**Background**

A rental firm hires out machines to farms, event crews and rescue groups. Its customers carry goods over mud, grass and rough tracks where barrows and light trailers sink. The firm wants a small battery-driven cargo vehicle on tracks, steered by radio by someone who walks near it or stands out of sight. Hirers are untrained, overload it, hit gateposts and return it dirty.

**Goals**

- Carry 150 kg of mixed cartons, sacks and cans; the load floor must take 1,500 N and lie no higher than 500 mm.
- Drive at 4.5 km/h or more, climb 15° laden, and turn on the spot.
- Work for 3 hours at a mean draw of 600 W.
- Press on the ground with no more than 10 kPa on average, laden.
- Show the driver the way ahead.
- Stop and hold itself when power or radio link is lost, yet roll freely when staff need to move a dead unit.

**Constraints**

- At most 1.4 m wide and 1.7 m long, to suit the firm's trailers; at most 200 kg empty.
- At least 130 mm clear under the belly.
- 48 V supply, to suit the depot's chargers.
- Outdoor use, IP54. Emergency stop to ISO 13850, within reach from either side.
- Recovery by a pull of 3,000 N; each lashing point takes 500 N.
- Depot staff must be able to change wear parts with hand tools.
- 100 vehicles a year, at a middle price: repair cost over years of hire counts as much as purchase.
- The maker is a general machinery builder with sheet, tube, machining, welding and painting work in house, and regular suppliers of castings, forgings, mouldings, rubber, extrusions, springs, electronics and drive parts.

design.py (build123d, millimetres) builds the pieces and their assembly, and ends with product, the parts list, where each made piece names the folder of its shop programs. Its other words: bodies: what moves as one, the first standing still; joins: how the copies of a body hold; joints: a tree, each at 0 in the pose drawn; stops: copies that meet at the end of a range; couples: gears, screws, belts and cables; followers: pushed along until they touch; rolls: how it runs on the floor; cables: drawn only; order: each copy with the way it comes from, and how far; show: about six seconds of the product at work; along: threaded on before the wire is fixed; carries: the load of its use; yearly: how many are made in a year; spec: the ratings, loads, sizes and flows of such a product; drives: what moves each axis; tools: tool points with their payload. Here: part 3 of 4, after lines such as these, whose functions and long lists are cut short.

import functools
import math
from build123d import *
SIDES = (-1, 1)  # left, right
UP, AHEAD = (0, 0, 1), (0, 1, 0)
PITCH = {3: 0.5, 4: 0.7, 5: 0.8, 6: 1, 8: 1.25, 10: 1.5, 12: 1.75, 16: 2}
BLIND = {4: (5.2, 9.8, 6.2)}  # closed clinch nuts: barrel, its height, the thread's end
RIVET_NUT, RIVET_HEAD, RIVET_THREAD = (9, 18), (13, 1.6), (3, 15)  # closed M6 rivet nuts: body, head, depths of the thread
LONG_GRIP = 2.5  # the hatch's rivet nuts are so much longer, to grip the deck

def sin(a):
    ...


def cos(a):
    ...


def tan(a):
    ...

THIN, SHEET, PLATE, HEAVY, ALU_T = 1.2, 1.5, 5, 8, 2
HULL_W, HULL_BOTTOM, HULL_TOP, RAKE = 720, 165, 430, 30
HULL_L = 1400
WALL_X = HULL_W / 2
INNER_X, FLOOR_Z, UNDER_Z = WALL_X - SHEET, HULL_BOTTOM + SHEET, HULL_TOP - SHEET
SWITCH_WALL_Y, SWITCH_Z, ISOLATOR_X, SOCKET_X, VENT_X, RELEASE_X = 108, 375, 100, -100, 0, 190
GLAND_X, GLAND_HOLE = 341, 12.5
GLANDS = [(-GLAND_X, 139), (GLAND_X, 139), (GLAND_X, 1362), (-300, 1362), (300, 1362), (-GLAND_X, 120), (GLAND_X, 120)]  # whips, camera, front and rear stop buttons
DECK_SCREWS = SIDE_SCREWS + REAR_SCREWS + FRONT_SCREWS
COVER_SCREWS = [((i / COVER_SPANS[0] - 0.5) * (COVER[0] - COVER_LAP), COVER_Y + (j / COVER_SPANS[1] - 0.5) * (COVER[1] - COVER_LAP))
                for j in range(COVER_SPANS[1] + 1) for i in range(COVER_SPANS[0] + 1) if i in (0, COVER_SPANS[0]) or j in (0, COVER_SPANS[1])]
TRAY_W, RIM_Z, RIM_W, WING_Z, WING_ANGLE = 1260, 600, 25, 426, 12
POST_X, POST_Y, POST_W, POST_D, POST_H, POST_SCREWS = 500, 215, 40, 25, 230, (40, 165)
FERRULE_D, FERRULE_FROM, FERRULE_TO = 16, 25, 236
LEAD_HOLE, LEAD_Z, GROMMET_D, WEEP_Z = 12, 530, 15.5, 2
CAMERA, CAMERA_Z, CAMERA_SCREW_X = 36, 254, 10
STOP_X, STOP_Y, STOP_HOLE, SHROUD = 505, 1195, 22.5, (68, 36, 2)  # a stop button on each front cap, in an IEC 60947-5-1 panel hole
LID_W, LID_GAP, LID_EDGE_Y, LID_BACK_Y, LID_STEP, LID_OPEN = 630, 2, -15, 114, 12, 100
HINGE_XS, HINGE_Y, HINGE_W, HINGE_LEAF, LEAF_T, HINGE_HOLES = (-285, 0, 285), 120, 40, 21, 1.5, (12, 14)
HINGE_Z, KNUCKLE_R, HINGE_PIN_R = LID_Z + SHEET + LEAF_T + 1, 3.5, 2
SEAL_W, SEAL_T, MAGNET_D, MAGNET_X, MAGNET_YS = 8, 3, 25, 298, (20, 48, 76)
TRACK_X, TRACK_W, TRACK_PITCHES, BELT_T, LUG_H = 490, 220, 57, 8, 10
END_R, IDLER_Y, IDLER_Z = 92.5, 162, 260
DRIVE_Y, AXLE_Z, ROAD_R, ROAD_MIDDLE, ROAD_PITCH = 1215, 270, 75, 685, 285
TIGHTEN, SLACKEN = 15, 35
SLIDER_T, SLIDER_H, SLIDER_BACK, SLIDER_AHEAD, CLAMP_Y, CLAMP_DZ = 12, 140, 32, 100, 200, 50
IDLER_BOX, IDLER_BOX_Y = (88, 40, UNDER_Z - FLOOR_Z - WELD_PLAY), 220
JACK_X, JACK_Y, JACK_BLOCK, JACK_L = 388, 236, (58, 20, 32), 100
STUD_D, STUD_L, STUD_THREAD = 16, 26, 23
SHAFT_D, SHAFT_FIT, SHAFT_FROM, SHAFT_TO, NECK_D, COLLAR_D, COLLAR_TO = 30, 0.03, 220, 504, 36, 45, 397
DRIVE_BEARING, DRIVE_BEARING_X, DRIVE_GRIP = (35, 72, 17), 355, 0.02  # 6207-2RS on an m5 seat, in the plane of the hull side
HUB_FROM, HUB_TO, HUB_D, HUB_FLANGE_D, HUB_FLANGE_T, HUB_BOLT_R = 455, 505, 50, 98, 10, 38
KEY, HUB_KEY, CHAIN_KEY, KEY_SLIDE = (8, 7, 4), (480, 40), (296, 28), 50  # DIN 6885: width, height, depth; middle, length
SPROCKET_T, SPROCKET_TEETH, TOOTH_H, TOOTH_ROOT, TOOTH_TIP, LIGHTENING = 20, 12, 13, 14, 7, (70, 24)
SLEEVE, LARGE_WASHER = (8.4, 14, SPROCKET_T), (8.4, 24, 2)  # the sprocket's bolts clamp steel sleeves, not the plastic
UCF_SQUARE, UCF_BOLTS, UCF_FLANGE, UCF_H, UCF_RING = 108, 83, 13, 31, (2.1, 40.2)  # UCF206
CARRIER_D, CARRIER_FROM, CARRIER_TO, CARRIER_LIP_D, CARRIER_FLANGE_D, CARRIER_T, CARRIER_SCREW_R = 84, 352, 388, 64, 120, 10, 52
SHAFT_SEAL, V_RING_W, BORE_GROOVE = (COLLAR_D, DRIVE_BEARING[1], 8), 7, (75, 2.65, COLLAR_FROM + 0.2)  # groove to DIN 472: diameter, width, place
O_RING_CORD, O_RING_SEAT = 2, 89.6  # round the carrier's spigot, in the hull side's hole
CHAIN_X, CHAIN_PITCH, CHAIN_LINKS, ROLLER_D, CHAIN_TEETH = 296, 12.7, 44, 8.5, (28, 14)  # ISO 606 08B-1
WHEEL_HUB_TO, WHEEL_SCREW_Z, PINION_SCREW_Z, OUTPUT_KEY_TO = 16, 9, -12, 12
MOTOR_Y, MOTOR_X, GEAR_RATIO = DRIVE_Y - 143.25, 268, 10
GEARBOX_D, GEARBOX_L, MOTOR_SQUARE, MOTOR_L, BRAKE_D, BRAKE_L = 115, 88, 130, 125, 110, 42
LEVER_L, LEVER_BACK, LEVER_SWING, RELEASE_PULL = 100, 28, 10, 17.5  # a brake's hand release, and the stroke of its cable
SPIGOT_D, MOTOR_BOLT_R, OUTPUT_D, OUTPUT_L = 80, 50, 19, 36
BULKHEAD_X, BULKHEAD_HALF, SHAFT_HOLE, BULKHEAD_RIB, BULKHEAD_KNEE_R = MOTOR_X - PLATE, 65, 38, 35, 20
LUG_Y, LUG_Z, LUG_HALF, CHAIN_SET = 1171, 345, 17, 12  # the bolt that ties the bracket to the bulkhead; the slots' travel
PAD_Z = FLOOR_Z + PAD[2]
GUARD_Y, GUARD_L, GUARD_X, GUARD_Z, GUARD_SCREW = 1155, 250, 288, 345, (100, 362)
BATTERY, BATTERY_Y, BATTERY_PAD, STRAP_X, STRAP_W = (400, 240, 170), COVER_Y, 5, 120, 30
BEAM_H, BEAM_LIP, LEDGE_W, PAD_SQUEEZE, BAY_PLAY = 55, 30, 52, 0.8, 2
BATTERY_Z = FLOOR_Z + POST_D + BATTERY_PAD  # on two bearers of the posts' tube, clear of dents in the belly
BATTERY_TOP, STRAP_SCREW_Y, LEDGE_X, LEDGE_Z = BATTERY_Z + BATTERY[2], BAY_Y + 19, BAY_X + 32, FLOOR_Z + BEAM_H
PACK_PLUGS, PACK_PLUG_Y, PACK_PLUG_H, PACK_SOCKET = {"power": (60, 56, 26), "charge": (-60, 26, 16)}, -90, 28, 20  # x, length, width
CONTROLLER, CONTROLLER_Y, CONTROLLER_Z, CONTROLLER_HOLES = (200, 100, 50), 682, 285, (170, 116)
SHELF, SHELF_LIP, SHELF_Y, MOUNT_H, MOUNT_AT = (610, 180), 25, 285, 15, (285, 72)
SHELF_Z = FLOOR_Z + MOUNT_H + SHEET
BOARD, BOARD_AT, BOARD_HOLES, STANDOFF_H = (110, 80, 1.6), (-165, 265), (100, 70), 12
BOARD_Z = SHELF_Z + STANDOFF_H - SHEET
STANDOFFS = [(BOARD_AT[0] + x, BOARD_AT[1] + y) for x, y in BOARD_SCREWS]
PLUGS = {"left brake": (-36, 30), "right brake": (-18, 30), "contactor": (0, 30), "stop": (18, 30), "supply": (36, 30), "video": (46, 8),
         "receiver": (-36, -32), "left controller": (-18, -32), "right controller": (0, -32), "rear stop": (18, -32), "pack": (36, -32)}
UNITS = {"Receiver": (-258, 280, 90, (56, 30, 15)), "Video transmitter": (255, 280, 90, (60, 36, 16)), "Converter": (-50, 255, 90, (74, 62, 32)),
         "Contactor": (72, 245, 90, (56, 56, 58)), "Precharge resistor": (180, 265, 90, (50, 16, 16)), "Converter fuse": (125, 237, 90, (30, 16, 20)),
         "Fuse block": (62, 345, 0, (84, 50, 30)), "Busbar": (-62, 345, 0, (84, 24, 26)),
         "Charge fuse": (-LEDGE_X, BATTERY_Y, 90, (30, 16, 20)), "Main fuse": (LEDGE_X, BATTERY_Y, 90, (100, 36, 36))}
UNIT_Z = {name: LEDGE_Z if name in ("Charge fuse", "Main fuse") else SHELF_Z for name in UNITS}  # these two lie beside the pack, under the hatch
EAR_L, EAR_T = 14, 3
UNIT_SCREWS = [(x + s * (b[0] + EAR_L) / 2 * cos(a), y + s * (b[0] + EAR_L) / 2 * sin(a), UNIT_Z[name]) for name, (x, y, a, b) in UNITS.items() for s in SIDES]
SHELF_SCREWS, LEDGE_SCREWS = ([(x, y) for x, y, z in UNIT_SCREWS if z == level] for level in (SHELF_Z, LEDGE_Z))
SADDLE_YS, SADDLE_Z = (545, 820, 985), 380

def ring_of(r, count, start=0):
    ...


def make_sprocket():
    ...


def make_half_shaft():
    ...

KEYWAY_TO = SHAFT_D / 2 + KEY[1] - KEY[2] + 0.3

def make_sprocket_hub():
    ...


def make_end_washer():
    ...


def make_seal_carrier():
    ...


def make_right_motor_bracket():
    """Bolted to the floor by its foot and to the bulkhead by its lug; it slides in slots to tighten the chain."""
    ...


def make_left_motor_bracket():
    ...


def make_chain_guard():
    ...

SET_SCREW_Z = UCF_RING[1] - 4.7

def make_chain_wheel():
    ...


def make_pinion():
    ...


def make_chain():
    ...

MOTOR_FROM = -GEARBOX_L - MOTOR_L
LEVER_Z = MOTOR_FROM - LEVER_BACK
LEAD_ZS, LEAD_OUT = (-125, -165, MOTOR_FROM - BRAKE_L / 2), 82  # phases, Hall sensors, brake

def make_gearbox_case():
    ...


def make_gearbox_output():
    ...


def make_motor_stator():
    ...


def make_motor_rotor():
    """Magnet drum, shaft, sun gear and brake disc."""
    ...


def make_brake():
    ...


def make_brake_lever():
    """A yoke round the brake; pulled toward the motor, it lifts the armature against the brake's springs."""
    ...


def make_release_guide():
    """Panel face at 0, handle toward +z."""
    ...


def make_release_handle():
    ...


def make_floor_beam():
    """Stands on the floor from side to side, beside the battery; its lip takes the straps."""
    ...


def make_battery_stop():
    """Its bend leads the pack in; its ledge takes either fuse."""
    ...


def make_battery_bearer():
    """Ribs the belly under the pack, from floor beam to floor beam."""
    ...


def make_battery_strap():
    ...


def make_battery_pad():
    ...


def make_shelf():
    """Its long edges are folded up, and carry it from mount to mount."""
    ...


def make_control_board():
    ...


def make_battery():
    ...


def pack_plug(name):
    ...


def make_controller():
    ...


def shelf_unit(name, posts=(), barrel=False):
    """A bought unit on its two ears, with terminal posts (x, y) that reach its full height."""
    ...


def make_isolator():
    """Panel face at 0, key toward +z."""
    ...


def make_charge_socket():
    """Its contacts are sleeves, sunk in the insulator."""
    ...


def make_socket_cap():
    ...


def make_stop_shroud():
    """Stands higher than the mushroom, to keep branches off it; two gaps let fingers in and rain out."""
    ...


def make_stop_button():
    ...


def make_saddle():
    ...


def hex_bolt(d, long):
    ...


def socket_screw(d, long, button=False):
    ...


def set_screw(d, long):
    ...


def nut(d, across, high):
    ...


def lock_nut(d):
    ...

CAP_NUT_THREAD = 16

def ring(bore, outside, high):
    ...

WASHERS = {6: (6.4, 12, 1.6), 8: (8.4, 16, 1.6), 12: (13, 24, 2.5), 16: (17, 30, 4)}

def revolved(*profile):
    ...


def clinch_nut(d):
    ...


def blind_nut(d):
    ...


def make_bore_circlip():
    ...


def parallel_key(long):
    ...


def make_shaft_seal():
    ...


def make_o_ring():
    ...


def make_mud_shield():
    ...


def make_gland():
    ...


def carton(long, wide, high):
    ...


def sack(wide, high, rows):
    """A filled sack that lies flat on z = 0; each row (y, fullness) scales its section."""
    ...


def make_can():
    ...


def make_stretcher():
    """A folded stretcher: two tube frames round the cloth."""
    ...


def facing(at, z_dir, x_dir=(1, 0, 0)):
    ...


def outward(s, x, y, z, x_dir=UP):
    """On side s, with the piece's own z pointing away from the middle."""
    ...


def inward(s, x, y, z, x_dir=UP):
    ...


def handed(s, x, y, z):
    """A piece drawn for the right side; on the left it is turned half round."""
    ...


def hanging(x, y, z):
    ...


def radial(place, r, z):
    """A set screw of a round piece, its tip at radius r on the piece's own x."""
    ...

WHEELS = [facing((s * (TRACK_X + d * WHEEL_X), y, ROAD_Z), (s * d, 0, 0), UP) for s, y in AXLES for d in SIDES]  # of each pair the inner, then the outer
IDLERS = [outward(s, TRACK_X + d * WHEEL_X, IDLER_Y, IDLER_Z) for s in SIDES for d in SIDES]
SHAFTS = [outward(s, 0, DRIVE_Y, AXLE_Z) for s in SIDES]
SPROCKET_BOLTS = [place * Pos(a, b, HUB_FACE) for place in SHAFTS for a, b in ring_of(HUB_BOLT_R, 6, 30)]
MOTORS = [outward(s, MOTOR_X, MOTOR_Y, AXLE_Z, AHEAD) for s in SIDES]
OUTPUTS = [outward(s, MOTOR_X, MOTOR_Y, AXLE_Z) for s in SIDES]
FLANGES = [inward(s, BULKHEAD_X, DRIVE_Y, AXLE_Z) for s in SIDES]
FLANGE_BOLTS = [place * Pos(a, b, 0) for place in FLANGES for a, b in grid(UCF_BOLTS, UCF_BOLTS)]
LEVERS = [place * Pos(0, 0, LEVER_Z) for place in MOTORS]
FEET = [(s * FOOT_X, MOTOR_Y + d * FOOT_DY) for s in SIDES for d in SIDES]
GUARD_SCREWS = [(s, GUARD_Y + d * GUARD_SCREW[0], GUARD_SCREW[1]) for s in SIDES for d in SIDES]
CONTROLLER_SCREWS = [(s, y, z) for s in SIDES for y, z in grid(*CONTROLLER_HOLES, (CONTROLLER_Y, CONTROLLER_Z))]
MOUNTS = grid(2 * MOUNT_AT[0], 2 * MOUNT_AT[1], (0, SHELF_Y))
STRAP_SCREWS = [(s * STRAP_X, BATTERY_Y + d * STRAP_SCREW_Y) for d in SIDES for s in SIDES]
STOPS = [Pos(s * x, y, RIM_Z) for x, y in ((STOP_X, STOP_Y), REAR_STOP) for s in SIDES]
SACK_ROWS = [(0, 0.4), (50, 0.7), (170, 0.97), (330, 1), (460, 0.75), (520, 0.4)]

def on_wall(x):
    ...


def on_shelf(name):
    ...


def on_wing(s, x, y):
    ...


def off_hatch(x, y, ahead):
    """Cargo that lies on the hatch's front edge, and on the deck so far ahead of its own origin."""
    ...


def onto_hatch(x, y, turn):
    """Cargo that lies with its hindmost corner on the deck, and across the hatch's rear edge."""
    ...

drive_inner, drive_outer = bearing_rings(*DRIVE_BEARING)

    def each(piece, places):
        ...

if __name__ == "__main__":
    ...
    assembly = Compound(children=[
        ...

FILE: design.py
        *each(set_screw(6, 8), [radial(p, (SHAFT_D - SHAFT_FIT) / 2, SET_SCREW_Z) for p in FLANGES]),  # Bearing set screw
        *each(hex_bolt(10, 30), [p * Pos(0, 0, UCF_FLANGE) for p in FLANGE_BOLTS]),  # Bearing bolt
        *each(nut(10, 17, 8), [p * hanging(0, 0, -PLATE) for p in FLANGE_BOLTS]),  # Bearing nut
        *each(make_half_shaft(), SHAFTS),  # Half shaft
        *each(make_seal_carrier(), SHAFTS),  # Seal carrier
        *each(drive_inner, [p * Pos(0, 0, DRIVE_BEARING_X) for p in SHAFTS]),  # Drive bearing inner
        *each(drive_outer, [p * Pos(0, 0, DRIVE_BEARING_X) for p in SHAFTS]),  # Drive bearing outer
        *each(make_bore_circlip(), [p * Pos(0, 0, BORE_GROOVE[2] + 0.05) for p in SHAFTS]),  # Bore circlip
        *each(make_shaft_seal(), [p * Pos(0, 0, CARRIER_TO - SHAFT_SEAL[2]) for p in SHAFTS]),  # Shaft seal
        *each(make_o_ring(), [p * Pos(0, 0, WALL_X - SHEET / 2) for p in SHAFTS]),  # Carrier ring
        *each(socket_screw(8, 20), [p * Pos(a, b, WALL_X + CARRIER_T) for p in SHAFTS for a, b in ring_of(CARRIER_SCREW_R, 6)]),  # Carrier screw
        *each(make_mud_shield(), [p * Pos(0, 0, CARRIER_TO) for p in SHAFTS]),  # Mud shield
        *each(parallel_key(HUB_KEY[1]), [p * Pos(0, 0, HUB_KEY[0]) for p in SHAFTS]),  # Hub key
        *each(make_sprocket_hub(), SHAFTS),  # Sprocket hub
        *each(make_sprocket(), [p * Pos(0, 0, TRACK_X) for p in SHAFTS]),  # Sprocket
        *each(ring(*SLEEVE), SPROCKET_BOLTS),  # Sprocket sleeve
        *each(ring(*LARGE_WASHER), [p * Pos(0, 0, SPROCKET_T) for p in SPROCKET_BOLTS]),  # Sprocket washer
        *each(hex_bolt(8, 30), [p * Pos(0, 0, SPROCKET_T + LARGE_WASHER[2]) for p in SPROCKET_BOLTS]),  # Sprocket bolt
        *each(make_end_washer(), [p * Pos(0, 0, HUB_TO) for p in SHAFTS]),  # End washer
        *each(hex_bolt(10, 25), [p * Pos(0, 0, HUB_TO + PLATE) for p in SHAFTS]),  # End bolt
        *each(make_chain_wheel(), [p * Pos(0, 0, CHAIN_X) for p in SHAFTS]),  # Chain wheel
        *each(parallel_key(CHAIN_KEY[1]), [p * Pos(0, 0, CHAIN_KEY[0]) for p in SHAFTS]),  # Chain wheel key
        *each(set_screw(6, 8), [radial(p, SHAFT_D / 2 - KEY[2] + KEY[1], CHAIN_X + WHEEL_SCREW_Z) for p in SHAFTS]),  # Chain wheel screw
        *each(make_chain(), [Pos(s * CHAIN_X, 0, 0) for s in SIDES]),  # Chain
        *each(make_pinion(), [p * Pos(0, 0, CHAIN_X - MOTOR_X) for p in OUTPUTS]),  # Pinion
        *each(set_screw(6, 8), [radial(p, OUTPUT_KEY_TO, CHAIN_X - MOTOR_X + PINION_SCREW_Z) for p in OUTPUTS]),  # Pinion screw
        *each(make_gearbox_case(), MOTORS),  # Gearbox case
        *each(make_gearbox_output(), OUTPUTS),  # Gearbox output
        *each(make_motor_stator(), MOTORS),  # Motor stator
        *each(make_motor_rotor(), MOTORS),  # Motor rotor
        *each(make_brake(), MOTORS),  # Brake
        *each(make_brake_lever(), LEVERS),  # Brake lever
        *each(make_release_guide(), [on_wall(s * RELEASE_X) for s in SIDES]),  # Release guide
        *each(make_release_handle(), [on_wall(s * RELEASE_X) for s in SIDES]),  # Release handle
        handed(-1, MOTOR_X, MOTOR_Y, AXLE_Z) * make_left_motor_bracket(),  # Left motor bracket-1
        handed(1, MOTOR_X, MOTOR_Y, AXLE_Z) * make_right_motor_bracket(),  # Right motor bracket-1
        *each(socket_screw(8, 20), [p * Pos(a, b, PLATE) for p in MOTORS for a, b in ring_of(MOTOR_BOLT_R, 4, 45)]),  # Motor screw
        *each(ring(*WASHERS[8]), [Pos(x, y, PAD_Z + PLATE) for x, y in FEET]),  # Foot washer
        *each(hex_bolt(8, 16), [Pos(x, y, PAD_Z + PLATE + WASHERS[8][2]) for x, y in FEET]),  # Foot bolt
        *each(ring(*WASHERS[12]), [inward(s, BULKHEAD_X, LUG_Y, LUG_Z) for s in SIDES]),  # Lug washer
        *each(hex_bolt(12, 25), [inward(s, BULKHEAD_X - WASHERS[12][2], LUG_Y, LUG_Z) for s in SIDES]),  # Lug bolt
        *each(make_chain_guard(), [handed(s, 0, GUARD_Y, 0) for s in SIDES]),  # Chain guard
        *each(socket_screw(4, 8, True), [inward(s, INNER_X - THIN, y, z) for s, y, z in GUARD_SCREWS]),  # Guard screw
        *each(blind_nut(4), [outward(s, WALL_X, y, z) for s, y, z in GUARD_SCREWS]),  # Guard nut

        *each(make_floor_beam(), [handed(s, 0, BATTERY_Y, FLOOR_Z) for s in SIDES]),  # Floor beam
        *each(make_battery_stop(), [handed(s, 0, BATTERY_Y, FLOOR_Z) for s in SIDES]),  # Battery stop
        *each(clinch_nut(4), [hanging(x, y, LEDGE_Z - SHEET) for x, y in LEDGE_SCREWS]),  # Ledge nut
        *each(make_battery_bearer(), [facing((s * STRAP_X, BATTERY_Y, FLOOR_Z + POST_D / 2), AHEAD) for s in SIDES]),  # Battery bearer
        *each(clinch_nut(6), [hanging(x, y, FLOOR_Z + BEAM_H - SHEET) for x, y in STRAP_SCREWS]),  # Beam nut
        *each(make_battery_pad(), [Pos(s * STRAP_X, BATTERY_Y, z) for z in (BATTERY_Z - BATTERY_PAD, BATTERY_TOP) for s in SIDES]),  # Battery pad
        Pos(0, BATTERY_Y, BATTERY_Z) * make_battery(),  # Battery-1
        Pos(PACK_PLUGS["power"][0], BATTERY_Y + PACK_PLUG_Y, BATTERY_TOP - PACK_SOCKET) * pack_plug("power"),  # Power plug-1
        Pos(PACK_PLUGS["charge"][0], BATTERY_Y + PACK_PLUG_Y, BATTERY_TOP - PACK_SOCKET) * pack_plug("charge"),  # Charge plug-1
        *each(make_battery_strap(), [Pos(s * STRAP_X, BATTERY_Y, FLOOR_Z + BEAM_H) for s in SIDES]),  # Battery strap
        *each(socket_screw(6, 12, True), [Pos(x, y, FLOOR_Z + BEAM_H + ALU_T) for x, y in STRAP_SCREWS]),  # Strap screw
        *each(make_controller(), [inward(s, INNER_X, CONTROLLER_Y, CONTROLLER_Z, AHEAD) for s in SIDES]),  # Motor controller
        *each(socket_screw(5, 16, True), [outward(s, WALL_X, y, z) for s, y, z in CONTROLLER_SCREWS]),  # Controller screw
        *each(lock_nut(5), [inward(s, INNER_X - 4, y, z) for s, y, z in CONTROLLER_SCREWS]),  # Controller nut
        *each(revolved((0, 7), (3, 7), (3, 0), (10, 0), (10, MOUNT_H), (3, MOUNT_H), (3, 8), (0, 8)), [Pos(x, y, FLOOR_Z) for x, y in MOUNTS]),  # Rubber mount
        *each(socket_screw(6, 8, True), [*[hanging(x, y, HULL_BOTTOM) for x, y in MOUNTS], *[Pos(x, y, SHELF_Z) for x, y in MOUNTS]]),  # Mount screw
        Pos(0, 0, SHELF_Z - SHEET) * make_shelf(),  # Shelf-1
        *each(clinch_nut(4), [hanging(x, y, SHELF_Z - SHEET) for x, y in SHELF_SCREWS]),  # Shelf nut
        *each(ring(3, 4.2, STANDOFF_H), [Pos(x, y, SHELF_Z - SHEET) for x, y in STANDOFFS]),  # Standoff
        Pos(*BOARD_AT, BOARD_Z) * make_control_board(),  # Control board-1
        *each(socket_screw(3, 6, True), [Pos(x, y, BOARD_Z + BOARD[2]) for x, y in STANDOFFS]),  # Board screw
        on_shelf("Receiver") * shelf_unit("Receiver"),  # Receiver-1
        on_shelf("Video transmitter") * shelf_unit("Video transmitter"),  # Video transmitter-1
        on_shelf("Converter") * shelf_unit("Converter"),  # Converter-1
        on_shelf("Converter fuse") * shelf_unit("Converter fuse"),  # Converter fuse-1
        on_shelf("Contactor") * shelf_unit("Contactor", [(0, -14), (0, 14)], barrel=True),  # Contactor-1
        on_shelf("Main fuse") * shelf_unit("Main fuse", [(-35, 0), (35, 0)]),  # Main fuse-1
        on_shelf("Charge fuse") * shelf_unit("Charge fuse"),  # Charge fuse-1
        on_shelf("Precharge resistor") * shelf_unit("Precharge resistor"),  # Precharge resistor-1
        on_shelf("Fuse block") * shelf_unit("Fuse block", [(0, -14), (30, -14), (-30, 14), (30, 14)]),  # Fuse block-1
        on_shelf("Busbar") * shelf_unit("Busbar", [(-30, 0), (0, 0), (30, 0)]),  # Busbar-1
        *each(socket_screw(4, 8, True), [Pos(x, y, z + EAR_T) for x, y, z in UNIT_SCREWS]),  # Unit screw
        on_wall(ISOLATOR_X) * make_isolator(),  # Isolator-1
        on_wall(SOCKET_X) * make_charge_socket(),  # Charge socket-1
        on_wall(SOCKET_X) * make_socket_cap(),  # Socket cap-1
        *each(nut(24, 30, 5), [on_wall(ISOLATOR_X), on_wall(SOCKET_X)]),  # Panel nut
        on_wall(VENT_X) * revolved((2.5, -8), (6, -8), (6, 0), (8.5, 0), (8.5, 6), (0, 6), (0, 4), (2.5, 4)),  # Vent-1
        *each(make_stop_shroud(), STOPS),  # Stop shroud
        *each(make_stop_button(), [p * Pos(0, 0, SHROUD[2]) for p in STOPS]),  # Stop button
        *each(nut(22, 27, 6), [p * hanging(0, 0, -THIN) for p in STOPS]),  # Stop button nut
        *each(make_gland(), [Pos(x, y, HULL_TOP) for x, y in GLANDS]),  # Cable gland
        *each(nut(12, 15, 4), [*[hanging(x, y, UNDER_Z) for x, y in GLANDS], *[on_wall(x) * hanging(0, 0, -THIN) for x in (VENT_X, -RELEASE_X, RELEASE_X)]]),  # Gland nut
        *each(make_saddle(), [inward(s, INNER_X, y, SADDLE_Z) for s in SIDES for y in SADDLE_YS]),  # Cable saddle

        onto_hatch(-278, 184, 4) * carton(540, 450, 425),  # Large carton-1
        on_wing(1, 364, 660) * carton(94, 400, 340),  # Small carton-1
        on_wing(-1, 480, 430) * sack(260, 345, SACK_ROWS),  # Sack-1
        off_hatch(190, 720, SACK_ROWS[-1][0]) * sack(230, 400, SACK_ROWS),  # Bag-1
        off_hatch(-150, 900, 170) * make_can(),  # Can-1
        on_wing(1, 514, 720) * make_stretcher(),  # Folded stretcher-1
    ])


# ---------------------------------------------------------------- product

OLIVE, STEEL, S355, ZINC, A2, RUBBER = "#4f5838 paint", "mild steel S235", "structural steel S355", "zinc steel", "stainless steel", "black rubber"
NAMES = ("left", "right")
GEARMOTOR = "brushless motor 48 V 1.5 kW 4.8 N m 3000 rpm, with planetary gearbox 10:1, brake 12 V 8 N m with hand release, and Hall sensors"
TRACK = "endless snowmobile track belt, 220 wide, 57 pitches of 50.5, with its cords and steel clips"
ROAD_WHEEL = "snowmobile wheel 150 x 31, rubber tyre, with two sealed ball bearings 6204-2RS"
IDLER_WHEEL = "snowmobile wheel 185 x 31, rubber tyre, with two sealed ball bearings 6205-2RS"
HINGE = "torque hinge 40 x 44, 0.7 N m, with 100 degree stop"
RELEASE = "locking pull cable with T-handle, panel thread M12 x 1.5"
PACK = "lithium battery pack 48 V 40 Ah with thermistor, protection board for 100 A and 200 A for 10 s, handles and plugs"


def made(material, finish, *names):
    return {name: {"folder": name.lower().replace(" ", "_"), "material": material, "finish": finish} for name in names}


def stock(standard, *names, **more):
    return {name: {"bought": standard, **more} for name in names}


def unit(name, sold_as, material, finish, grams, *threads, **more):
    return {name: {"bought": sold_as, "material": material, "finish": finish, "grams": grams, **({"threads": list(threads)} if threads else {}), **more}}


def thread(d, start, end, male=False, pitch=None):
    return {"male": male, "d": d, "pitch": pitch or PITCH[d], "from": list(start), "to": list(end)}


def axial(d, start, end, male=False, pitch=None):
    return thread(d, (0, 0, start), (0, 0, end), male, pitch)


def of(name, *numbers):
    return [f"{name}-{n}" for n in numbers]


def lot(name, size, k=0):
    """The k-th lot of so many copies, counted from 0."""
    return of(name, *range(k * size + 1, (k + 1) * size + 1))


def kth(k, *names):
    return [f"{name}-{k + 1}" for name in names]


# Every screw that has no lock nut goes in with medium thread lock; those of the hatch and the battery straps have a reusable locking patch.
# Deck, hatch, hinge, guard and clamp screws end in closed nuts; the other screws through the hull are bedded in sealant, which isn't drawn
WHIP_THREADS = [thread(6, (0, -FERRULE_D / 2, z), (0, FERRULE_D / 2, z)) for z in POST_SCREWS]
pieces = {
    **made(S355, OLIVE, "Hull tub", "Rear plate", "Front plate", "Rear sill", "Front sill", "Idler box", "Floor beam", "Battery stop", "Mast", "Mast stay", "Camera bracket", "End lid",
           "Idler doubler", "Drive doubler", "Bulkhead", "Outrigger", "Tow eye", "Axle tube", "Tube web", "Tube flange",
           "Track rail", "Rail strut", "Strut flange", "Wheel axle", "Slider", "Idler axle"),
    **made(STEEL, OLIVE, "Switch wall", "Cross member", "Motor pad", "Eye pad", "Jack block", "Tray side", "Cheek", "Post cap", "Corner cap", "Mast cap", "Headboard", "Post",
           "Batten bracket", "Battery bearer"),
    **made(STEEL, ZINC, "Sprocket hub", "End washer", "Left motor bracket", "Right motor bracket", "Idler spacer"),
    **made("steel C45", "nickel", "Half shaft"),
    **made("aluminium 6061-T6", "aluminium", "Seal carrier"),
    **made("aluminium 5052-H32", "aluminium", "Shelf", "Chain guard", "Battery strap"), **made("aluminium 5052-H32", OLIVE, "Deck", "Battery hatch"),
    **made("HDPE", "black plastic", "Sprocket"),
    **made("foam", RUBBER, "Deck gasket", "Hatch gasket"),
    **made("rubber EPDM", RUBBER, "Deck pad", "Battery pad"),
    **made(STEEL, ZINC, "Batten"),
    **made("FR4", "green", "Control board"),
    **made(S355, OLIVE, "Batten gusset"),

    **stock("ISO4017 M6x40", "Batten bolt"), **stock("ISO4017 M8x16", "Foot bolt", "Frame bolt"), **stock("ISO4017 M8x30", "Sprocket bolt"),
    **stock("ISO4017 M10x25", "End bolt"), **stock("ISO4017 M10x30", "Bearing bolt"),
    **stock("ISO4017 M12x16", "Drain plug"), **stock("ISO4017 M12x25", "Lug bolt"), **stock("ISO4017 M12x35", "Clamp bolt"), **stock(f"ISO4017 M16x{JACK_L}", "Jack screw"),
    **stock("ISO4762 M8x20", "Motor screw", "Carrier screw", finish=ZINC),
    **stock("ISO7380 M3x6", "Board screw"), **stock("ISO7380 M4x8", "Camera screw", "Unit screw", "Guard screw", finish=A2), **stock("ISO7380 M4x8", "Hinge screw", finish=OLIVE),

    **stock("ISO7380 M4x10", "Bracket screw", finish=A2), **stock("ISO7380 M5x16", "Controller screw", finish=A2),
    **stock("ISO7380 M6x8", "Mount screw", finish=A2), **stock("ISO7380 M6x12", "Whip screw", "Strap screw", finish=A2), **stock("ISO7380 M6x16", "Deck screw", finish=OLIVE),
    **stock("ISO10642 M6x20", "Hatch screw", finish=OLIVE),
    **stock("ISO4026 M6x8", "Bearing set screw", "Chain wheel screw", "Pinion screw"),
    **stock("ISO10511 M4", "Bracket nut"), **stock("ISO7040 M5", "Controller nut"), **stock("ISO7040 M6", "Batten nut"),
    **stock("ISO7040 M16", "Idler nut"), **stock("ISO4032 M16", "Jack locknut"),
    **stock("ISO7089 M6", "Batten washer"), **stock("ISO7089 M8", "Foot washer", "Frame washer"), **stock("ISO7089 M12", "Clamp washer", "Lug washer"),
    **stock("CLINCH M4", "Shelf nut", "Ledge nut"), **stock("CLINCH M6", "Beam nut"), **stock(f"STANDOFF M3x{STANDOFF_H}", "Standoff"),
    **stock(f"MAGNET {MAGNET_D}x{LID_GAP}", "Lid magnet"), **stock(f"ORING {CARRIER_D}x{O_RING_CORD}", "Carrier ring", material="rubber NBR"), **stock("GLAND M12", "Cable gland", finish=OLIVE),

    **stock("closed-end rivet nut M6, flat head, knurled", "Deck nut", material=STEEL, finish=ZINC, grams=5, threads=[axial(6, -RIVET_THREAD[0], -RIVET_THREAD[1])]),
    **stock("closed-end rivet nut M6, flat head, knurled, for 3 to 5.5 mm of sheet", "Hatch nut", material=STEEL, finish=ZINC, grams=6,
            threads=[axial(6, -RIVET_THREAD[0] - LONG_GRIP, -RIVET_THREAD[1] - LONG_GRIP)]),
    **stock("blind self-clinching nut M4", "Hinge nut", "Guard nut", material="case-hardening steel 16MnCr5", finish=ZINC, grams=1.5, threads=[axial(4, -0.9, BLIND[4][2])]),
    **unit("Bearing nut", "weld nut DIN 929 M10", STEEL, OLIVE, 10, axial(10, 0, 8)),
    **unit("Weld nut", "weld nut DIN 929 M12", STEEL, OLIVE, 14, axial(12, 0, 10)),
    **unit("Cap nut", "unplated cap nut DIN 1587 M12", STEEL, OLIVE, 26, axial(12, 0, CAP_NUT_THREAD)),
    **unit("Lashing eye", "eye bolt DIN 580 M8", STEEL, ZINC, 55, axial(8, 0, -13, male=True)),
    **unit("Plug ring", "sealing ring DIN 7603 A 12 x 18 x 1.5", "aluminium 1050-H14", "aluminium", 0.6),
    **unit("Road wheel", ROAD_WHEEL, "PA6-GF30", "black plastic", 300),
    **unit("Road tyre", ROAD_WHEEL, "rubber NR", RUBBER, 120),
    **unit("Wheel bearing inner", ROAD_WHEEL, "bearing steel 100Cr6", "steel", 80),
    **unit("Idler", IDLER_WHEEL, "PA6-GF30", "black plastic", 390),
    **unit("Idler tyre", IDLER_WHEEL, "rubber NR", RUBBER, 150),
    **unit("Idler bearing inner", IDLER_WHEEL, "bearing steel 100Cr6", "steel", 100),
    **unit("Drive bearing inner", "ball bearing 6207-2RS", "bearing steel 100Cr6", "steel", 80),
    **unit("Drive bearing outer", "ball bearing 6207-2RS", "bearing steel 100Cr6", "steel", 210),
    **unit("Bore circlip", "circlip DIN 472 72 x 2.5", "spring steel", "blackened steel", 18, flexible=True),
    **unit("Tube end cap", "ribbed insert for square tube 50 x 2", "LDPE", "black plastic", 10),
    **unit("Rail end cap", "ribbed insert for square tube 40 x 2", "LDPE", "black plastic", 7),
    **unit("Sprocket sleeve", "spacer sleeve 8.4 x 14 x 20", STEEL, ZINC, 15),
    **unit("Sprocket washer", "large washer ISO 7093 M8", STEEL, ZINC, 6),
    **unit("Idler washer", "hardened washer EN 14399-6 M16", "steel C45", ZINC, 15),
    **unit("Circlip", "circlip DIN 471 20 x 1.2", "stainless spring steel 301", A2, 1.3, flexible=True),
    **unit("Hub key", "parallel key DIN 6885 A 8 x 7 x 40", "steel C45", "steel", 17),
    **unit("Chain wheel key", "parallel key DIN 6885 A 8 x 7 x 28", "steel C45", "steel", 12),
    **unit("Hinge base", HINGE, STEEL, OLIVE, 19),
    **unit("Hinge leaf", HINGE, STEEL, OLIVE, 13),
    **unit("Lid seal", "self-adhesive hollow D seal 8 x 3, soft EPDM sponge, 15 N a metre when pressed to 2", "foam", RUBBER, 4),
    **unit("Release guide", RELEASE, STEEL, ZINC, 25, axial(12, 0, -28, male=True, pitch=1.5)),
    **unit("Release handle", RELEASE, STEEL, "red paint", 60),
    **unit("Track", TRACK, "rubber NR", RUBBER, 7600),
    **unit("Track clips", TRACK, "spring steel", ZINC, 1400),
    **unit("Flange bearing housing", "flange ball bearing UCF206", "cast iron", "#2c4f7c paint", 780),
    **unit("Flange bearing insert", "flange ball bearing UCF206", "bearing steel 100Cr6", "steel", 320, thread(6, (SHAFT_D / 2, 0, SET_SCREW_Z), (22, 0, SET_SCREW_Z))),
    **unit("Shaft seal", "double-lip shaft seal 45 x 72 x 8, steel backed", "rubber NBR", RUBBER, 30),
    **unit("Mud shield", "V-ring seal VA-45", "rubber NBR", RUBBER, 5),
    **unit("Chain wheel", "sprocket 08B-1, 28 teeth, bore 30 with keyway", "steel C45", "blackened steel", 830, thread(6, (KEYWAY_TO, 0, WHEEL_SCREW_Z), (30, 0, WHEEL_SCREW_Z))),
    **unit("Pinion", "sprocket 08B-1, 14 teeth, bore 19 with keyway", "steel C45", "blackened steel", 240,
           thread(6, (OUTPUT_KEY_TO + 0.3, 0, PINION_SCREW_Z), (20.5, 0, PINION_SCREW_Z))),
    **unit("Chain", f"roller chain 08B-1, {CHAIN_LINKS} links", "steel C45", "blackened steel", 390),
    **unit("Gearbox case", GEARMOTOR, "aluminium 6061-T6", "aluminium", 2400, *[thread(8, (x, y, 0), (x, y, -18)) for x, y in ring_of(MOTOR_BOLT_R, 4, 45)]),
    **unit("Gearbox output", GEARMOTOR, "alloy steel 42CrMo4", "steel", 1200),
    **unit("Motor stator", GEARMOTOR, "aluminium 6061-T6", "black paint", 3700),
    **unit("Motor rotor", GEARMOTOR, "steel C45", "steel", 1600),
    **unit("Brake", GEARMOTOR, STEEL, "dark grey paint", 1100),
    **unit("Brake lever", GEARMOTOR, STEEL, ZINC, 80),
    **unit("Battery", PACK, "ABS", "#23508f plastic", 16000),
    **unit("Power plug", PACK, "PC", "grey plastic", 120),
    **unit("Charge plug", PACK, "PA6", "yellow plastic", 15),
    **unit("Motor controller", "brushless motor controller 48 V 40 A, 80 A peak", "aluminium 6061-T6", "aluminium", 1100),
    **unit("Rubber mount", "rubber mount 20 x 15, M6 both ends", "rubber NR", RUBBER, 14, axial(6, 0, 7), axial(6, 8, MOUNT_H)),
    **unit("Receiver", "radio control receiver 5 V 0.5 W, serial output", "ABS", "black plastic", 25),
    **unit("Video transmitter", "video transmitter 12 V 5 W", "aluminium 6061-T6", "aluminium", 45),
    **unit("Converter", "DC converter 48 V to 12 V 10 A, fused", "aluminium 6061-T6", "aluminium", 280),
    **unit("Contactor", "sealed contactor 48 V 200 A, coil 12 V 4 W", "PBT-GF30", "black plastic", 400),
    **unit("Main fuse", "MEGA fuse 125 A 58 V in its holder", "PBT-GF30", "black plastic", 110),
    **unit("Converter fuse", "blade fuse 5 A 58 V in its holder", "PBT-GF30", "black plastic", 15),
    **unit("Charge fuse", "blade fuse 25 A 58 V in its holder", "PBT-GF30", "black plastic", 15),
    **unit("Fuse block", "fuse block 200 A 58 V, with two MIDI fuses 60 A and a blade fuse 5 A", "PBT-GF30", "black plastic", 160),
    **unit("Precharge resistor", "precharge resistor 100 ohm 50 W", "aluminium 6061-T6", "brass", 30),
    **unit("Busbar", "busbar 150 A with three M6 studs", "PBT-GF30", "black plastic", 110),
    **unit("Isolator", "battery isolator switch 48 V 200 A", "PBT-GF30", "red plastic", 170, axial(24, 0, 16, male=True, pitch=1.5)),
    **unit("Charge socket", "charging socket 2 poles 25 A, touch-proof, for an angled plug", "PA6", "black plastic", 25, axial(24, 0, 16, male=True, pitch=1.5)),
    **unit("Socket cap", "sealing cap M24 x 1.5", "PA6", "black plastic", 4, axial(24, 7, 16, pitch=1.5)),
    **unit("Panel nut", "panel nut M24 x 1.5", "brass C360", "chrome", 12, axial(24, 0, 5, pitch=1.5)),
    **unit("Vent", "membrane vent M12 x 1.5", "PA6", "black plastic", 3, axial(12, 0, -8, male=True, pitch=1.5)),
    **unit("Gland nut", "gland locknut M12 x 1.5", "brass C360", "chrome", 3, axial(12, 0, 4, pitch=1.5)),
    **unit("Stop button", "emergency stop button 22 mm, latching, 12 V 10 A, sealed to IP67 with its lead", "PA6", "red plastic", 60, axial(22, 0, -14, male=True, pitch=1)),
    **unit("Stop button nut", "panel nut M22 x 1", "PA6", "black plastic", 3, axial(22, 0, 6, pitch=1)),
    **unit("Stop shroud", "guard collar for a 22 mm mushroom head", "PA6", "yellow plastic", 20),
    **unit("Camera", "driving camera 12 V 1 W, sealed", "aluminium 6061-T6", "black paint", 70, *[thread(4, (s * CAMERA_SCREW_X, 0, 0), (s * CAMERA_SCREW_X, 0, 8)) for s in SIDES]),
    **unit("Control whip", "whip antenna for the control link, 1 m", "stainless steel 304", RUBBER, 220, *WHIP_THREADS),
    **unit("Video whip", "whip antenna for the video link, 1 m", "stainless steel 304", RUBBER, 300, *WHIP_THREADS),
    **unit("Grommet", "cable grommet for a 12 mm hole", "rubber EPDM", RUBBER, 1),
    **unit("Cable saddle", "self-adhesive cable saddle", "PA6", "black plastic", 4),

    **unit("Large carton", "filled carton", "card", "#d9b99b paint", 30000, prop=True),
    **unit("Small carton", "filled carton, small", "card", "#7d5448 paint", 5000, prop=True),
    **unit("Sack", "filled sack", "fabric", "white paint", 12000, prop=True),
    **unit("Bag", "filled bag", "fabric", "white paint", 12000, prop=True),
    **unit("Can", "water can 20 l", "HDPE", "#d01c30 plastic", 18000, prop=True),
    **unit("Folded stretcher", "folding stretcher", "fabric", "#27344a paint", 6000, prop=True),
}

TUB = "Hull tub-1"
WHEEL_NAMES = [f"road wheel {n + 1}" for n in range(len(WHEELS))]
bodies = {"hull": [TUB], "lid": ["End lid-1", *lot("Hinge leaf", 3)]}
joins, joints, couples, stops, drives, order = [], [], [], [], [], []


def join(how, first, *others):
    joins.extend([first, other, how] for other in others)


def pair(how, firsts, seconds):
    joins.extend([a, b, how] for a, b in zip(firsts, seconds))


def hinge(name, on, at, axis=(1, 0, 0), **more):
    joints.append({"name": name, "type": "hinge", "on": on, "moves": name, "at": list(at), "axis": list(axis), **more})


def put(copies, way=None, travel=60, **more):
    copies = [copies] if isinstance(copies, str) else copies
    return {"put": copies, **({"from": list(way), "travel": travel} if way else {}), **more}


def via(copies, *moves):
    return put(copies, path=[list(move) for move in moves])


def group(name, *steps):
    return {"group": name, "steps": list(steps)}


DOWN, BACK, LIFT = (0, 0, -1), (0, -1, 0), (0, 0, 900)
OUT_OF_FRONT = (0, cos(RAKE), -sin(RAKE))

# The hull and tray are MIG welded as one, and painted before anything else goes on; seams, doublers and nuts of the hull are welded all round.
# The beads aren't drawn; they also fill the bends' corner reliefs
join("weld", TUB, "Rear plate-1", "Front plate-1", "Rear sill-1", "Front sill-1", "Switch wall-1", *lot("Weld nut", 2), *lot("Outrigger", 4),
     *[copy for name in ("Cross member", "Floor beam", "Battery stop", "Axle tube", "Idler doubler", "Idler box", "Drive doubler", "Bulkhead", "Motor pad",
                         "Tube web", "Battery bearer", "Tray side") for copy in lot(name, 2)])
join("weld", "Rear plate-1", "Rear sill-1", "Switch wall-1")
join("weld", "Front plate-1", "Front sill-1", *lot("Bulkhead", 2), *lot("Tow eye", 2))
join("weld", "Front sill-1", *lot("Bulkhead", 2))
join("weld", "Headboard-1", "Front sill-1", *of("Cheek", 3, 4))
pair("weld", lot("Battery stop", 2) * 2, of("Floor beam", 1, 1, 2, 2))
pair("weld", lot("Battery bearer", 2) * 2, of("Floor beam", 1, 1, 2, 2))
pair("weld", [*lot("Tube flange", 4), *lot("Tube web", 2)], lot("Axle tube", 2) * 3)
pair("weld", [*lot("Cap nut", 4), *lot("Jack block", 2)], of("Idler doubler", 1, 1, 2, 2, 1, 2))
pair("weld", lot("Weld nut", 2, 1), ["Left motor bracket-1", "Right motor bracket-1"])
pair("weld", of("Eye pad", 1, 1, 2, 3), ["Switch wall-1", "Rear sill-1", "Front sill-1", "Front sill-1"])
CAP_COPIES, CORNER_SIDES = [*lot("Post cap", 2), "Mast cap-1", "Corner cap-1"], of("Tray side", 1, 2, 2, 1)
pair("weld", lot("Outrigger", 4), of("Tray side", 1, 1, 2, 2))
pair("weld", lot("Cheek", 4), CORNER_SIDES)
pair("weld", CAP_COPIES, CORNER_SIDES)
pair("weld", CAP_COPIES, lot("Cheek", 4))
pair("weld", [*lot("Post", 2), "Mast stay-1"], CAP_COPIES)
pair("weld", [*lot("Post", 2), "Mast stay-1"], CORNER_SIDES)
pair("weld", lot("Batten bracket", 2), CORNER_SIDES)
pair("weld", lot("Batten gusset", 2) * 2, [*lot("Batten bracket", 2), *lot("Tray side", 2)])
join("weld", "Mast cap-1", "Mast-1")
# A clinch nut holds by the sheet that is pressed into a groove in its shank
join("press", TUB, *lot("Guard nut", 4))
join("press", "Rear sill-1", *lot("Hinge nut", 6))
pair("press", lot("Ledge nut", 4), of("Battery stop", 1, 1, 2, 2))
pair("press", lot("Beam nut", 4), of("Floor beam", 1, 1, 2, 2))
join("press", "Shelf-1", *lot("Shelf nut", len(SHELF_SCREWS)), *lot("Standoff", len(STANDOFFS)))
join("crimp", TUB, *lot("Deck nut", 20))
join("crimp", "Rear sill-1", *lot("Deck nut", 4, 5))
join("crimp", "Front sill-1", *lot("Deck nut", 4, 6))
join("crimp", "Deck-1", *lot("Hatch nut", len(COVER_SCREWS)))
pair("press", lot("Tube end cap", 4), lot("Axle tube", 2) * 2)
join("glue", "Deck-1", "Hatch gasket-1")
join("glue", TUB, "Deck gasket-1", *lot("Cable saddle", 6))
join("glue", "Rear sill-1", "Lid seal-1", *lot("Lid magnet", 6))
pair("glue", lot("Battery pad", 4), [*lot("Battery bearer", 2), *lot("Battery strap", 2)])
pair("glue", lot("Deck pad", 2), lot("Cross member", 2))
join("weld", "End lid-1", *lot("Hinge leaf", 3))  # spot welds
join("rests", "Battery-1", *lot("Battery pad", 2))  # with play in its bay; the straps press it onto these pads
join("rests", "Deck-1", "Large carton-1", "Bag-1", "Can-1")
join("rests", "Battery hatch-1", "Large carton-1", "Bag-1", "Can-1")
join("rests", "Tray side-2", "Small carton-1", "Folded stretcher-1")
join("rests", "Tray side-1", "Sack-1")

order += [put(TUB), *[put(lot("Guard nut", 2, k), (s, 0, 0)) for k, s in enumerate(SIDES)], via(lot("Cross member", 2), (0, 0, -20), (0, -950, 0)),
          *[step for k, d in enumerate(SIDES) for step in (group(f"beam {k + 1}", put(kth(k, "Floor beam")), put(lot("Beam nut", 2, k), DOWN)),
                                                           via(f"@beam {k + 1}", (0, 0, 5), (0, d * 700, 0)))],
          *[step for k in (0, 1) for step in (group(f"ledge {k + 1}", put(kth(k, "Battery stop")), put(lot("Ledge nut", 2, k), DOWN)), put(f"@ledge {k + 1}", UP, 200))],
          put("Switch wall-1", BACK, 150), put(lot("Axle tube", 2), (1, 0, 0), 900), put(lot("Tube flange", 4), DOWN),
          put([*lot("Tube web", 2), *lot("Battery bearer", 2)], UP, 300), put(lot("Motor pad", 2), UP, 200), put(lot("Weld nut", 2), DOWN)]
for k, s in enumerate(SIDES):
    out, inside = (s, 0, 0), (-s, 0, 0)
    order += [group(f"{NAMES[k]} doubler", put(kth(k, "Idler doubler")), put(kth(k, "Jack block"), out), put(lot("Cap nut", 2, k), inside)),
              via(f"@{NAMES[k]} doubler", (-s * 100, 0, 0), LIFT), put(kth(k, "Idler box", "Drive doubler"), inside),
              group(f"{NAMES[k]} bulkhead", put(kth(k, "Bulkhead")), put(lot("Bearing nut", 4, k), out))]
    join("weld", *kth(k, "Bulkhead"), *lot("Bearing nut", 4, k))
order += [put("Rear plate-1", BACK), put("Front plate-1", AHEAD), *[put(f"@{side} bulkhead", UP, 300) for side in NAMES], put(lot("Tow eye", 2), OUT_OF_FRONT),
          group("rear sill", put("Rear sill-1"), put([*lot("Hinge nut", 6), "Eye pad-1"], DOWN)), put("@rear sill", UP),
          group("front sill", put("Front sill-1"), put(of("Eye pad", 2, 3), DOWN)), put("@front sill", UP),
          *[put(lot("Outrigger", 2, k), (s, 0, 0)) for k, s in enumerate(SIDES)], put(lot("Tray side", 2), UP, 200),
          put([*lot("Batten bracket", 2), *lot("Post", 2)], UP, 200), put([*lot("Batten gusset", 2), "Mast stay-1"], UP, 200),
          put(lot("Cheek", 2), BACK), put(lot("Cheek", 2, 1), AHEAD), put("Headboard-1", BACK, 150), put(CAP_COPIES, UP, 260), put("Mast-1", UP),
          put(lot("Plug ring", 2), DOWN), put(lot("Drain plug", 2), DOWN)]

# Drives: the half shaft goes in with its carrier; the self-aligning inner bearing is bolted down where the shaft puts it. Then gearmotor and chain.
for k, (s, side) in enumerate(zip(SIDES, NAMES)):
    out, inside = (s, 0, 0), (-s, 0, 0)
    shaft, hub, wheel, sprocket, chain, pinion, output, rotor = kth(k, "Half shaft", "Sprocket hub", "Chain wheel", "Sprocket", "Chain", "Pinion", "Gearbox output", "Motor rotor")
    bodies[f"{side} drive"] = [shaft, hub, wheel, sprocket, *kth(k, "Mud shield", "Hub key", "End washer", "End bolt", "Chain wheel key", "Chain wheel screw"),
                               *kth(k, "Flange bearing insert", "Bearing set screw", "Drive bearing inner"),
                               *lot("Sprocket sleeve", 6, k), *lot("Sprocket washer", 6, k), *lot("Sprocket bolt", 6, k)]
    bodies[f"{side} gearbox"], bodies[f"{side} motor"] = [output, pinion, *kth(k, "Pinion screw")], [rotor]
    hinge(f"{side} drive", "hull", (s * TRACK_X, DRIVE_Y, AXLE_Z), (-1, 0, 0))
    hinge(f"{side} gearbox", "hull", (s * CHAIN_X, MOTOR_Y, AXLE_Z), (-1, 0, 0))
    hinge(f"{side} motor", "hull", (s * (MOTOR_X + MOTOR_FROM + MOTOR_L / 2), MOTOR_Y, AXLE_Z), (-1, 0, 0))
    couples += [{"follows": f"{side} gearbox", "drive": f"{side} drive", "between": [pinion, wheel], "belt": chain},
                {"follows": f"{side} motor", "drive": f"{side} gearbox", "ratio": GEAR_RATIO, "between": [rotor, output], "unit": True}]
    drives.append({"joint": f"{side} drive", "by": kth(k, "Motor stator", "Motor rotor"), "rated": 80, "peak": 160, "speed": 900, "brake": True})
    join("press", *kth(k, "Seal carrier", "Shaft seal"))
    join("snap", *kth(k, "Seal carrier", "Bore circlip"))
    join("press", shaft, *kth(k, "Mud shield", "Drive bearing inner"))
    order += [via(wheel, (-3 * s, 0, 0), (0, 0, 400)),
              group(f"{side} seal", put(kth(k, "Seal carrier")), put(kth(k, "Drive bearing inner", "Drive bearing outer"), out), put(kth(k, "Bore circlip"), out),
                    put(kth(k, "Shaft seal"), out), put(kth(k, "Carrier ring"), inside)),
              group(f"{side} shaft", put(shaft), put(kth(k, "Mud shield"), inside, 200), put(f"@{side} seal", inside, 200), put(kth(k, "Hub key"), UP)),
              put(f"@{side} shaft", out, 220), put(lot("Carrier screw", 6, k), out), via(kth(k, "Chain wheel key"), (-s * KEY_SLIDE, 0, 0), (0, 0, 250)),
              put(kth(k, "Flange bearing housing", "Flange bearing insert"), inside), put(lot("Bearing bolt", 4, k), inside),
              put(kth(k, "Bearing set screw", "Chain wheel screw"), UP, 200),
              group(f"{side} sprocket", put(hub), put(sprocket, out), *[put(lot(name, 6, k), out) for name in ("Sprocket sleeve", "Sprocket washer", "Sprocket bolt")]),
              put(f"@{side} sprocket", out, 100), put(kth(k, "End washer"), out), put(kth(k, "End bolt"), out),
              group(f"{side} bracket", put(f"{side.title()} motor bracket-1"), put(kth(k + 2, "Weld nut"), out)),
              group(f"{side} gearmotor", put(kth(k, "Gearbox case", "Gearbox output", "Motor stator", "Motor rotor", "Brake", "Brake lever")), put(f"@{side} bracket", out),
                    put(lot("Motor screw", 4, k), out), put(pinion, out), put(kth(k, "Pinion screw"), UP)),
              put(f"@{side} gearmotor", UP, 300), put(lot("Foot washer", 2, k), UP, 300), put(lot("Foot bolt", 2, k), UP, 300),
              put(kth(k, "Lug washer"), inside), put(kth(k, "Lug bolt"), inside), put(chain, in_place="wound"),  # closed by its connecting link
              via(kth(k, "Chain guard"), (0, 0, 30), (-35 * s, 0, 0), (0, 0, 150)), via(lot("Guard screw", 2, k), (-50 * s, 0, 0), (0, 0, 150))]

    # A handle under the lid lifts each brake, so that the vehicle rolls without power.
    lever, handle, guide = kth(k, "Brake lever", "Release handle", "Release guide")
    bodies[f"{side} brake lever"], bodies[f"{side} release"] = [lever], [handle]
    hinge(f"{side} brake lever", "hull", LEVERS[k].position, (0, 0, -s), range=[0, LEVER_SWING])
    joints.append({"name": f"{side} release", "type": "slide", "on": "hull", "moves": f"{side} release", "at": [s * RELEASE_X, SWITCH_WALL_Y, SWITCH_Z], "axis": BACK,
                   "range": [0, RELEASE_PULL], "holds_by": [handle, guide]})
    couples.append({"follows": f"{side} brake lever", "drive": f"{side} release", "ratio": LEVER_SWING / RELEASE_PULL, "between": [lever, handle], "cable": True})


def running_wheel(name, on, place, k, parts):
    """A bought wheel that the track of side k turns."""
    bodies[name] = parts[:2]
    hinge(name, on, place.position, (-1, 0, 0))
    couples.append({"follows": name, "drive": f"{NAMES[k]} drive", "between": [parts[1], f"Sprocket-{k + 1}"], "belt": f"Track-{k + 1}"})
    return parts


# Each track frame is welded in a jig and painted aside, and is bolted on in line with its sprocket and idlers.
# The endless belt goes on from the side, with the idler slack, before the outer wheels: only the sprocket is then in its horns' way.
for k, (s, side) in enumerate(zip(SIDES, NAMES)):
    out, inside, (rail, slider, axle, screw, track) = (s, 0, 0), (-s, 0, 0), kth(k, "Track rail", "Slider", "Idler axle", "Jack screw", "Track")
    axles, clips, caps = lot("Wheel axle", 4, k), lot("Circlip", 8, k), lot("Rail end cap", 2, k)
    join("weld", rail, *axles, *lot("Rail strut", 2, k))
    pair("weld", lot("Rail strut", 2, k), lot("Strut flange", 2, k))
    join("press", rail, *caps)
    join("weld", slider, axle)
    pair("snap", axles * 2, clips[::2] + clips[1::2])
    bodies[f"{side} tensioner"] = [slider, axle, *kth(k, "Idler washer", "Idler nut", "Idler spacer"), *lot("Idler bearing inner", 2, k)]
    bodies[f"{side} jack screw"] = [screw]
    turns = 360 / PITCH[STUD_D]
    joints += [{"name": f"{side} jack screw", "type": "screw", "on": "hull", "moves": f"{side} jack screw", "at": [s * JACK_X, JACK_Y, IDLER_Z], "axis": BACK,
                "pitch": PITCH[STUD_D], "range": [-SLACKEN * turns, TIGHTEN * turns]},  # past the slider's slack end it can be wound right out
               {"name": f"{side} tensioner", "type": "slide", "on": "hull", "moves": f"{side} tensioner", "at": [s * (WALL_X + SLIDER_T / 2), IDLER_Y, IDLER_Z], "axis": BACK,
                "range": [-SLACKEN, TIGHTEN], "holds_by": [f"Clamp washer-{2 * k + 1}", slider]}]
    stops += [{"joint": f"{side} tensioner", "at": at, "between": [slider, f"Clamp bolt-{2 * k + 1}"]} for at in (-SLACKEN, TIGHTEN)]
    wheels = [running_wheel(WHEEL_NAMES[n], "hull", WHEELS[n], k, kth(n, "Road wheel", "Road tyre", "Wheel bearing inner")) for n in range(8 * k, 8 * k + 8)]
    idlers = [running_wheel(f"{side} {which} idler", f"{side} tensioner", IDLERS[n], k, kth(n, "Idler", "Idler tyre", "Idler bearing inner"))
              for n, which in enumerate(("inner", "outer"), 2 * k)]
    order += [group(f"{side} frame", put(rail), put(axles, inside, 150), put(lot("Rail strut", 2, k), UP), put(lot("Strut flange", 2, k), UP),
                    put(caps[0], BACK), put(caps[1], AHEAD), *[put(wheel, inside) for wheel in wheels[::2]], put(clips[::2], inside, 20)),
              put(f"@{side} frame", DOWN), put(lot("Frame washer", 8, k), UP), put(lot("Frame bolt", 8, k), UP), put(lot("Tube end cap", 2, k), out),
              group(f"{side} tensioner", put(slider), put(axle, out)), put(f"@{side} tensioner", out), put(lot("Clamp washer", 2, k), out), put(lot("Clamp bolt", 2, k), out),
              put(kth(k, "Jack locknut"), AHEAD, 30), put(screw, AHEAD, 85), put(idlers[0], out, 180), put(kth(k, "Idler spacer"), out, 150),
              group(f"{side} track", put([track, *kth(k, "Track clips")])), put(f"@{side} track", in_place="wound"),
              *[put(wheel, out, 90) for wheel in [*wheels[1::2], idlers[1]]], put(clips[1::2], out), put(kth(k, "Idler washer"), out), put(kth(k, "Idler nut"), out)]
followers = [{"joint": f"{side} tensioner", "between": kth(k, "Idler axle", "Jack screw"), "toward": -1} for k, side in enumerate(NAMES)]  # the track's pull holds it on the screw

# Electrics, aerials and camera; the battery goes in last, through its hatch.
SHELF_UNITS = ["Receiver-1", "Video transmitter-1", "Converter-1", "Converter fuse-1", "Contactor-1", "Fuse block-1", "Precharge resistor-1", "Busbar-1"]
order += [via(["Isolator-1", "Charge socket-1"], (0, 140, 0), LIFT), via("Vent-1", (0, -30, 0), LIFT), via(lot("Panel nut", 2), (0, -42, 0), LIFT), via("Socket cap-1", (0, -20, 0), LIFT),
          *[via(kth(k, "Release guide", "Release handle"), (0, -29, 0), (0, -13, 25), LIFT) for k in (0, 1)], via(of("Gland nut", 8, 9, 10), (0, 100, 0), LIFT),
          put(lot("Stop shroud", 4), UP), put(lot("Stop button", 4), UP, 100),
          *[via(kth(k, "Stop button nut"), (0, 0, -50), (-200 * s, 0, 0), LIFT) for k, s in enumerate(SIDES * 2)],
          put(["Main fuse-1", "Charge fuse-1"], UP, 250), put(lot("Unit screw", len(UNIT_SCREWS))[len(SHELF_SCREWS):], UP, 250),
          put(of("Cable gland", 1, 2, 6, 7), UP, 200), put("Lashing eye-1", UP, 200), via([*of("Cable gland", 3, 4, 5), *of("Lashing eye", 2, 3)], (0, 0, 25), (0, -60, 0), LIFT),
          *[via(kth(n, "Gland nut"), (0, 0, -20), (-x / 4, math.copysign(90, HULL_L / 2 - y), 0), LIFT) for n, (x, y) in enumerate(GLANDS)],
          put(lot("Rubber mount", 4), UP, 300), put(lot("Mount screw", 4), DOWN),
          group("shelf", put("Shelf-1"), put([*lot("Shelf nut", len(SHELF_SCREWS)), *lot("Standoff", len(STANDOFFS))], DOWN), put([*SHELF_UNITS, "Control board-1"], UP),
                put([*lot("Unit screw", len(SHELF_SCREWS)), *lot("Board screw", len(STANDOFFS))], UP, 80)),
          put("@shelf", UP, 330), put(lot("Mount screw", 4, 1), UP, 300)]
for k, s in enumerate(SIDES):
    order += [via(kth(k, "Motor controller"), (-50 * s, 0, 0), (0, 0, 300)), put(lot("Controller screw", 4, k), (s, 0, 0), 20), put(lot("Controller nut", 4, k), (-s, 0, 0)),
              put(lot("Cable saddle", 3, k), (-s, 0, 0))]
pair("snap", lot("Grommet", 3), [*lot("Post", 2), "Mast cap-1"])
order += [*[via(kth(k, "Grommet"), (-100 * s, 0, 0), LIFT) for k, s in enumerate(SIDES)], via("Grommet-3", (0, 0, 30), (0, 60, 0), LIFT),
          put(["Control whip-1", "Video whip-1"], UP, 260), put(lot("Whip screw", 4), BACK),
          group("camera", put("Camera-1"), put("Camera bracket-1", BACK), put(lot("Camera screw", 2), BACK)),
          put("@camera", AHEAD), put(lot("Bracket screw", 2), UP), put(lot("Bracket nut", 2), DOWN, 12),
          put(lot("Battery pad", 2), UP, 300), put(lot("Deck nut", len(DECK_SCREWS)), UP, 100),
          put(["Deck gasket-1", "Lid seal-1", *lot("Deck pad", 2), *lot("Lid magnet", 6)], UP, 200),
          group("deck", put("Deck-1"), put(lot("Hatch nut", len(COVER_SCREWS)), UP), put("Hatch gasket-1", UP)),
          put("@deck", UP, 200), put(lot("Deck screw", len(DECK_SCREWS)), UP, 200), put(["Battery-1", "Power plug-1", "Charge plug-1"], UP, 300),
          *[step for k in (0, 1) for step in (group(f"strap {k + 1}", put(kth(k, "Battery strap")), put(kth(k + 2, "Battery pad"), DOWN, 160)), put(f"@strap {k + 1}", UP, 260))],
          put(lot("Strap screw", 4), UP, 260),
          put("Battery hatch-1", UP, 200), put(lot("Hatch screw", len(COVER_SCREWS)), UP, 200),
          group("lid", put("End lid-1"), *[put(kth(k, "Hinge base", "Hinge leaf"), UP) for k in range(3)]), put("@lid", UP, 200), put(lot("Hinge screw", 6), UP),
          via("Batten-1", (0, 0, 40), (0, 250, 0), LIFT), put(lot("Batten washer", 2), BACK, 20), put(lot("Batten bolt", 2), BACK, 65),
          via(lot("Batten nut", 2), (0, 200, 0), LIFT),
          put("Sack-1", (sin(WING_ANGLE), 0, cos(WING_ANGLE)), 400), put(["Large carton-1", "Bag-1", "Can-1"], UP, 500),
          put(["Small carton-1", "Folded stretcher-1"], UP, 500)]
# The hinges' friction, 2.1 N m against the lid's 1.6, holds it at any angle; magnets hold it shut.
hinge("lid", "hull", (0, HINGE_Y, HINGE_Z), (-1, 0, 0), range=[0, LID_OPEN], holds_by=["Hinge leaf-1", "Hinge base-1"])
stops += [{"joint": "lid", "at": 0, "between": ["End lid-1", "Lid magnet-1"]}, {"joint": "lid", "at": LID_OPEN, "between": ["Hinge leaf-1", "Hinge base-1"]}]


def cable(d, colour, *corners, bend=3.5):
    """A lead in the hull, straight between its corners, which are rounded to so many diameters."""
    points = [Vector(*corner) for corner in corners]
    ways = [(b - a).normalized() for a, b in zip(points, points[1:])]
    through = [(points[0], ways[0])]
    for corner, a, b in zip(points[1:], ways, ways[1:]):
        cut = bend * d * max(tan(a.get_angle(b) / 2), 0.5)
        through += [(corner - a * cut, a), (corner + b * cut, b)]
    through.append((points[-1], ways[-1]))
    return {"d": d, "finish": f"{colour} rubber", "through": [["hull", [round(v, 1) for v in at], [round(v, 3) for v in way]] for at, way in through]}


def riser(x, y, z, high):
    """Up from a terminal to a height."""
    return [(x, y, z), (x, y, high)]


def on_unit(name, dx, dy, high):
    x, y, _, body = UNITS[name]
    return riser(x + dx, y + dy, UNIT_Z[name] + body[2], high)


def on_plug(name, high, dx=0):
    return riser(BOARD_AT[0] + PLUGS[name][0] + dx, BOARD_AT[1] + PLUGS[name][1], BOARD_Z + BOARD[2] + 3, high)


def at_battery(name, dx, run=40):
    """Backward out of one of the pack's plugs."""
    x, _, wide = PACK_PLUGS[name]
    y = BATTERY_Y + PACK_PLUG_Y - wide / 2
    return [(x + dx, y, PACK_Z), (x + dx, y - run, PACK_Z)]


def at_controller(s, end, y, z):
    return [(s * (INNER_X - 23), y, z), (s * (INNER_X - 23), CONTROLLER_Y + end * CONTROLLER[0] / 2, z)]


def at_motor(s, k, y):
    x = s * (MOTOR_X + LEAD_ZS[k])
    return [(x, y, AXLE_Z), (x, MOTOR_Y - LEAD_OUT, AXLE_Z)]


def to_whip(s):
    x, y = s * GLAND_X, GLANDS[0][1]
    return [(x - s * (IDLER_BOX[1] + 10), y, 345), (x, y, 345), (x, y, HULL_TOP + 42), (s * 430, y, 500), (s * 440, POST_Y, LEAD_Z), (s * POST_X, POST_Y, LEAD_Z),
            (s * POST_X, POST_Y, RIM_Z + FERRULE_FROM)]


def release_cable(s, side):
    """From a handle, along the hull side and round the front of the gearmotor, to the brake's lever."""
    x, y = s * (MOTOR_X + LEVER_Z + 2.5), MOTOR_Y + LEVER_L
    lead = cable(5, "black", (s * RELEASE_X, SWITCH_WALL_Y + 24, SWITCH_Z), (s * RELEASE_X, 230, SWITCH_Z), (s * WALL_RUN_X, 420, RELEASE_RUN), (s * WALL_RUN_X, 1030, RELEASE_RUN),
                 (s * 150, y, RELEASE_RUN), (s * 150, y, AXLE_Z), (x, y, AXLE_Z), bend=11)
    lead["through"][0][0], lead["through"][-1][0] = f"{side} release", f"{side} brake lever"
    return lead


WALL_RUN_X, PACK_Z = INNER_X - 12, BATTERY_TOP + 18
BRAKE_RUN, STOP_RUN, CAMERA_RUN, RELEASE_RUN = (SADDLE_Z + 6 * (k - 1.5) for k in range(4))  # one above another in the saddles
POLE_Z, STUDS_Y = SHELF_Z + UNITS["Contactor"][3][2] - 4, SWITCH_WALL_Y + 52

# Supply rails
#   48 V, 100 A, and 160 A for the drives' 10 s of peak: battery > 125 A fuse > isolator > contactor > fuse block, and back by the minus busbar; 25 mm2.
#   The precharge resistor lies across the contactor, between two 5 A fuses. The charging socket goes through a 25 A fuse to the pack's charge port; 4 mm2.
#   12 V, 10 A: the converter, fed through a 5 A fuse beside the contactor's stud, supplies the control board, which passes it on to video transmitter and camera (0.5 A).
#   12 V behind the four stop buttons, in series, 4 A: contactor coil and both brakes, each switched by a MOSFET of the board.
#   5 V, 0.2 A: the board's regulator, for its controller and the receiver.
# Loads and inputs
#   Each motor: its own controller (40 A, 80 A for 10 s; 10 mm2 behind a 60 A fuse), by a 3 x 6 mm2 lead; its Hall sensors and thermistor go to the same controller,
#   and so does the switch of its brake's hand release, which bars the drive.
#   Each controller takes its command from the board. Each brake (1.7 A) has its own plug on the board, which reads the pack's voltage behind the 5 A fuse.
#   Any stop button opens the rail of contactor and brakes, so it cuts the drives and the brakes fall in; so does the board when the link is lost.
#   Receiver > board, and by coax to the left whip. Camera > video transmitter > coax to the right whip.
cables = [
    cable(9, "red", *at_battery("power", 14), (LEDGE_X, 542, PACK_Z), *on_unit("Main fuse", 0, -35, 330)[::-1]),
    cable(9, "red", *on_unit("Main fuse", 0, 35, 310), (285, 675, 310), (285, 440, 310), (ISOLATOR_X + 14, 240, SWITCH_Z), (ISOLATOR_X + 14, STUDS_Y, SWITCH_Z)),
    cable(9, "red", (ISOLATOR_X - 14, STUDS_Y, SWITCH_Z), *on_unit("Contactor", 14, 0, SWITCH_Z)[::-1]),
    cable(9, "red", *on_unit("Contactor", -14, 0, 310), *on_unit("Fuse block", 0, -14, 310)[::-1]),
    cable(9, "black", *at_battery("power", -14), (-62, 470, 345), *on_unit("Busbar", 0, 0, 345)[::-1]),
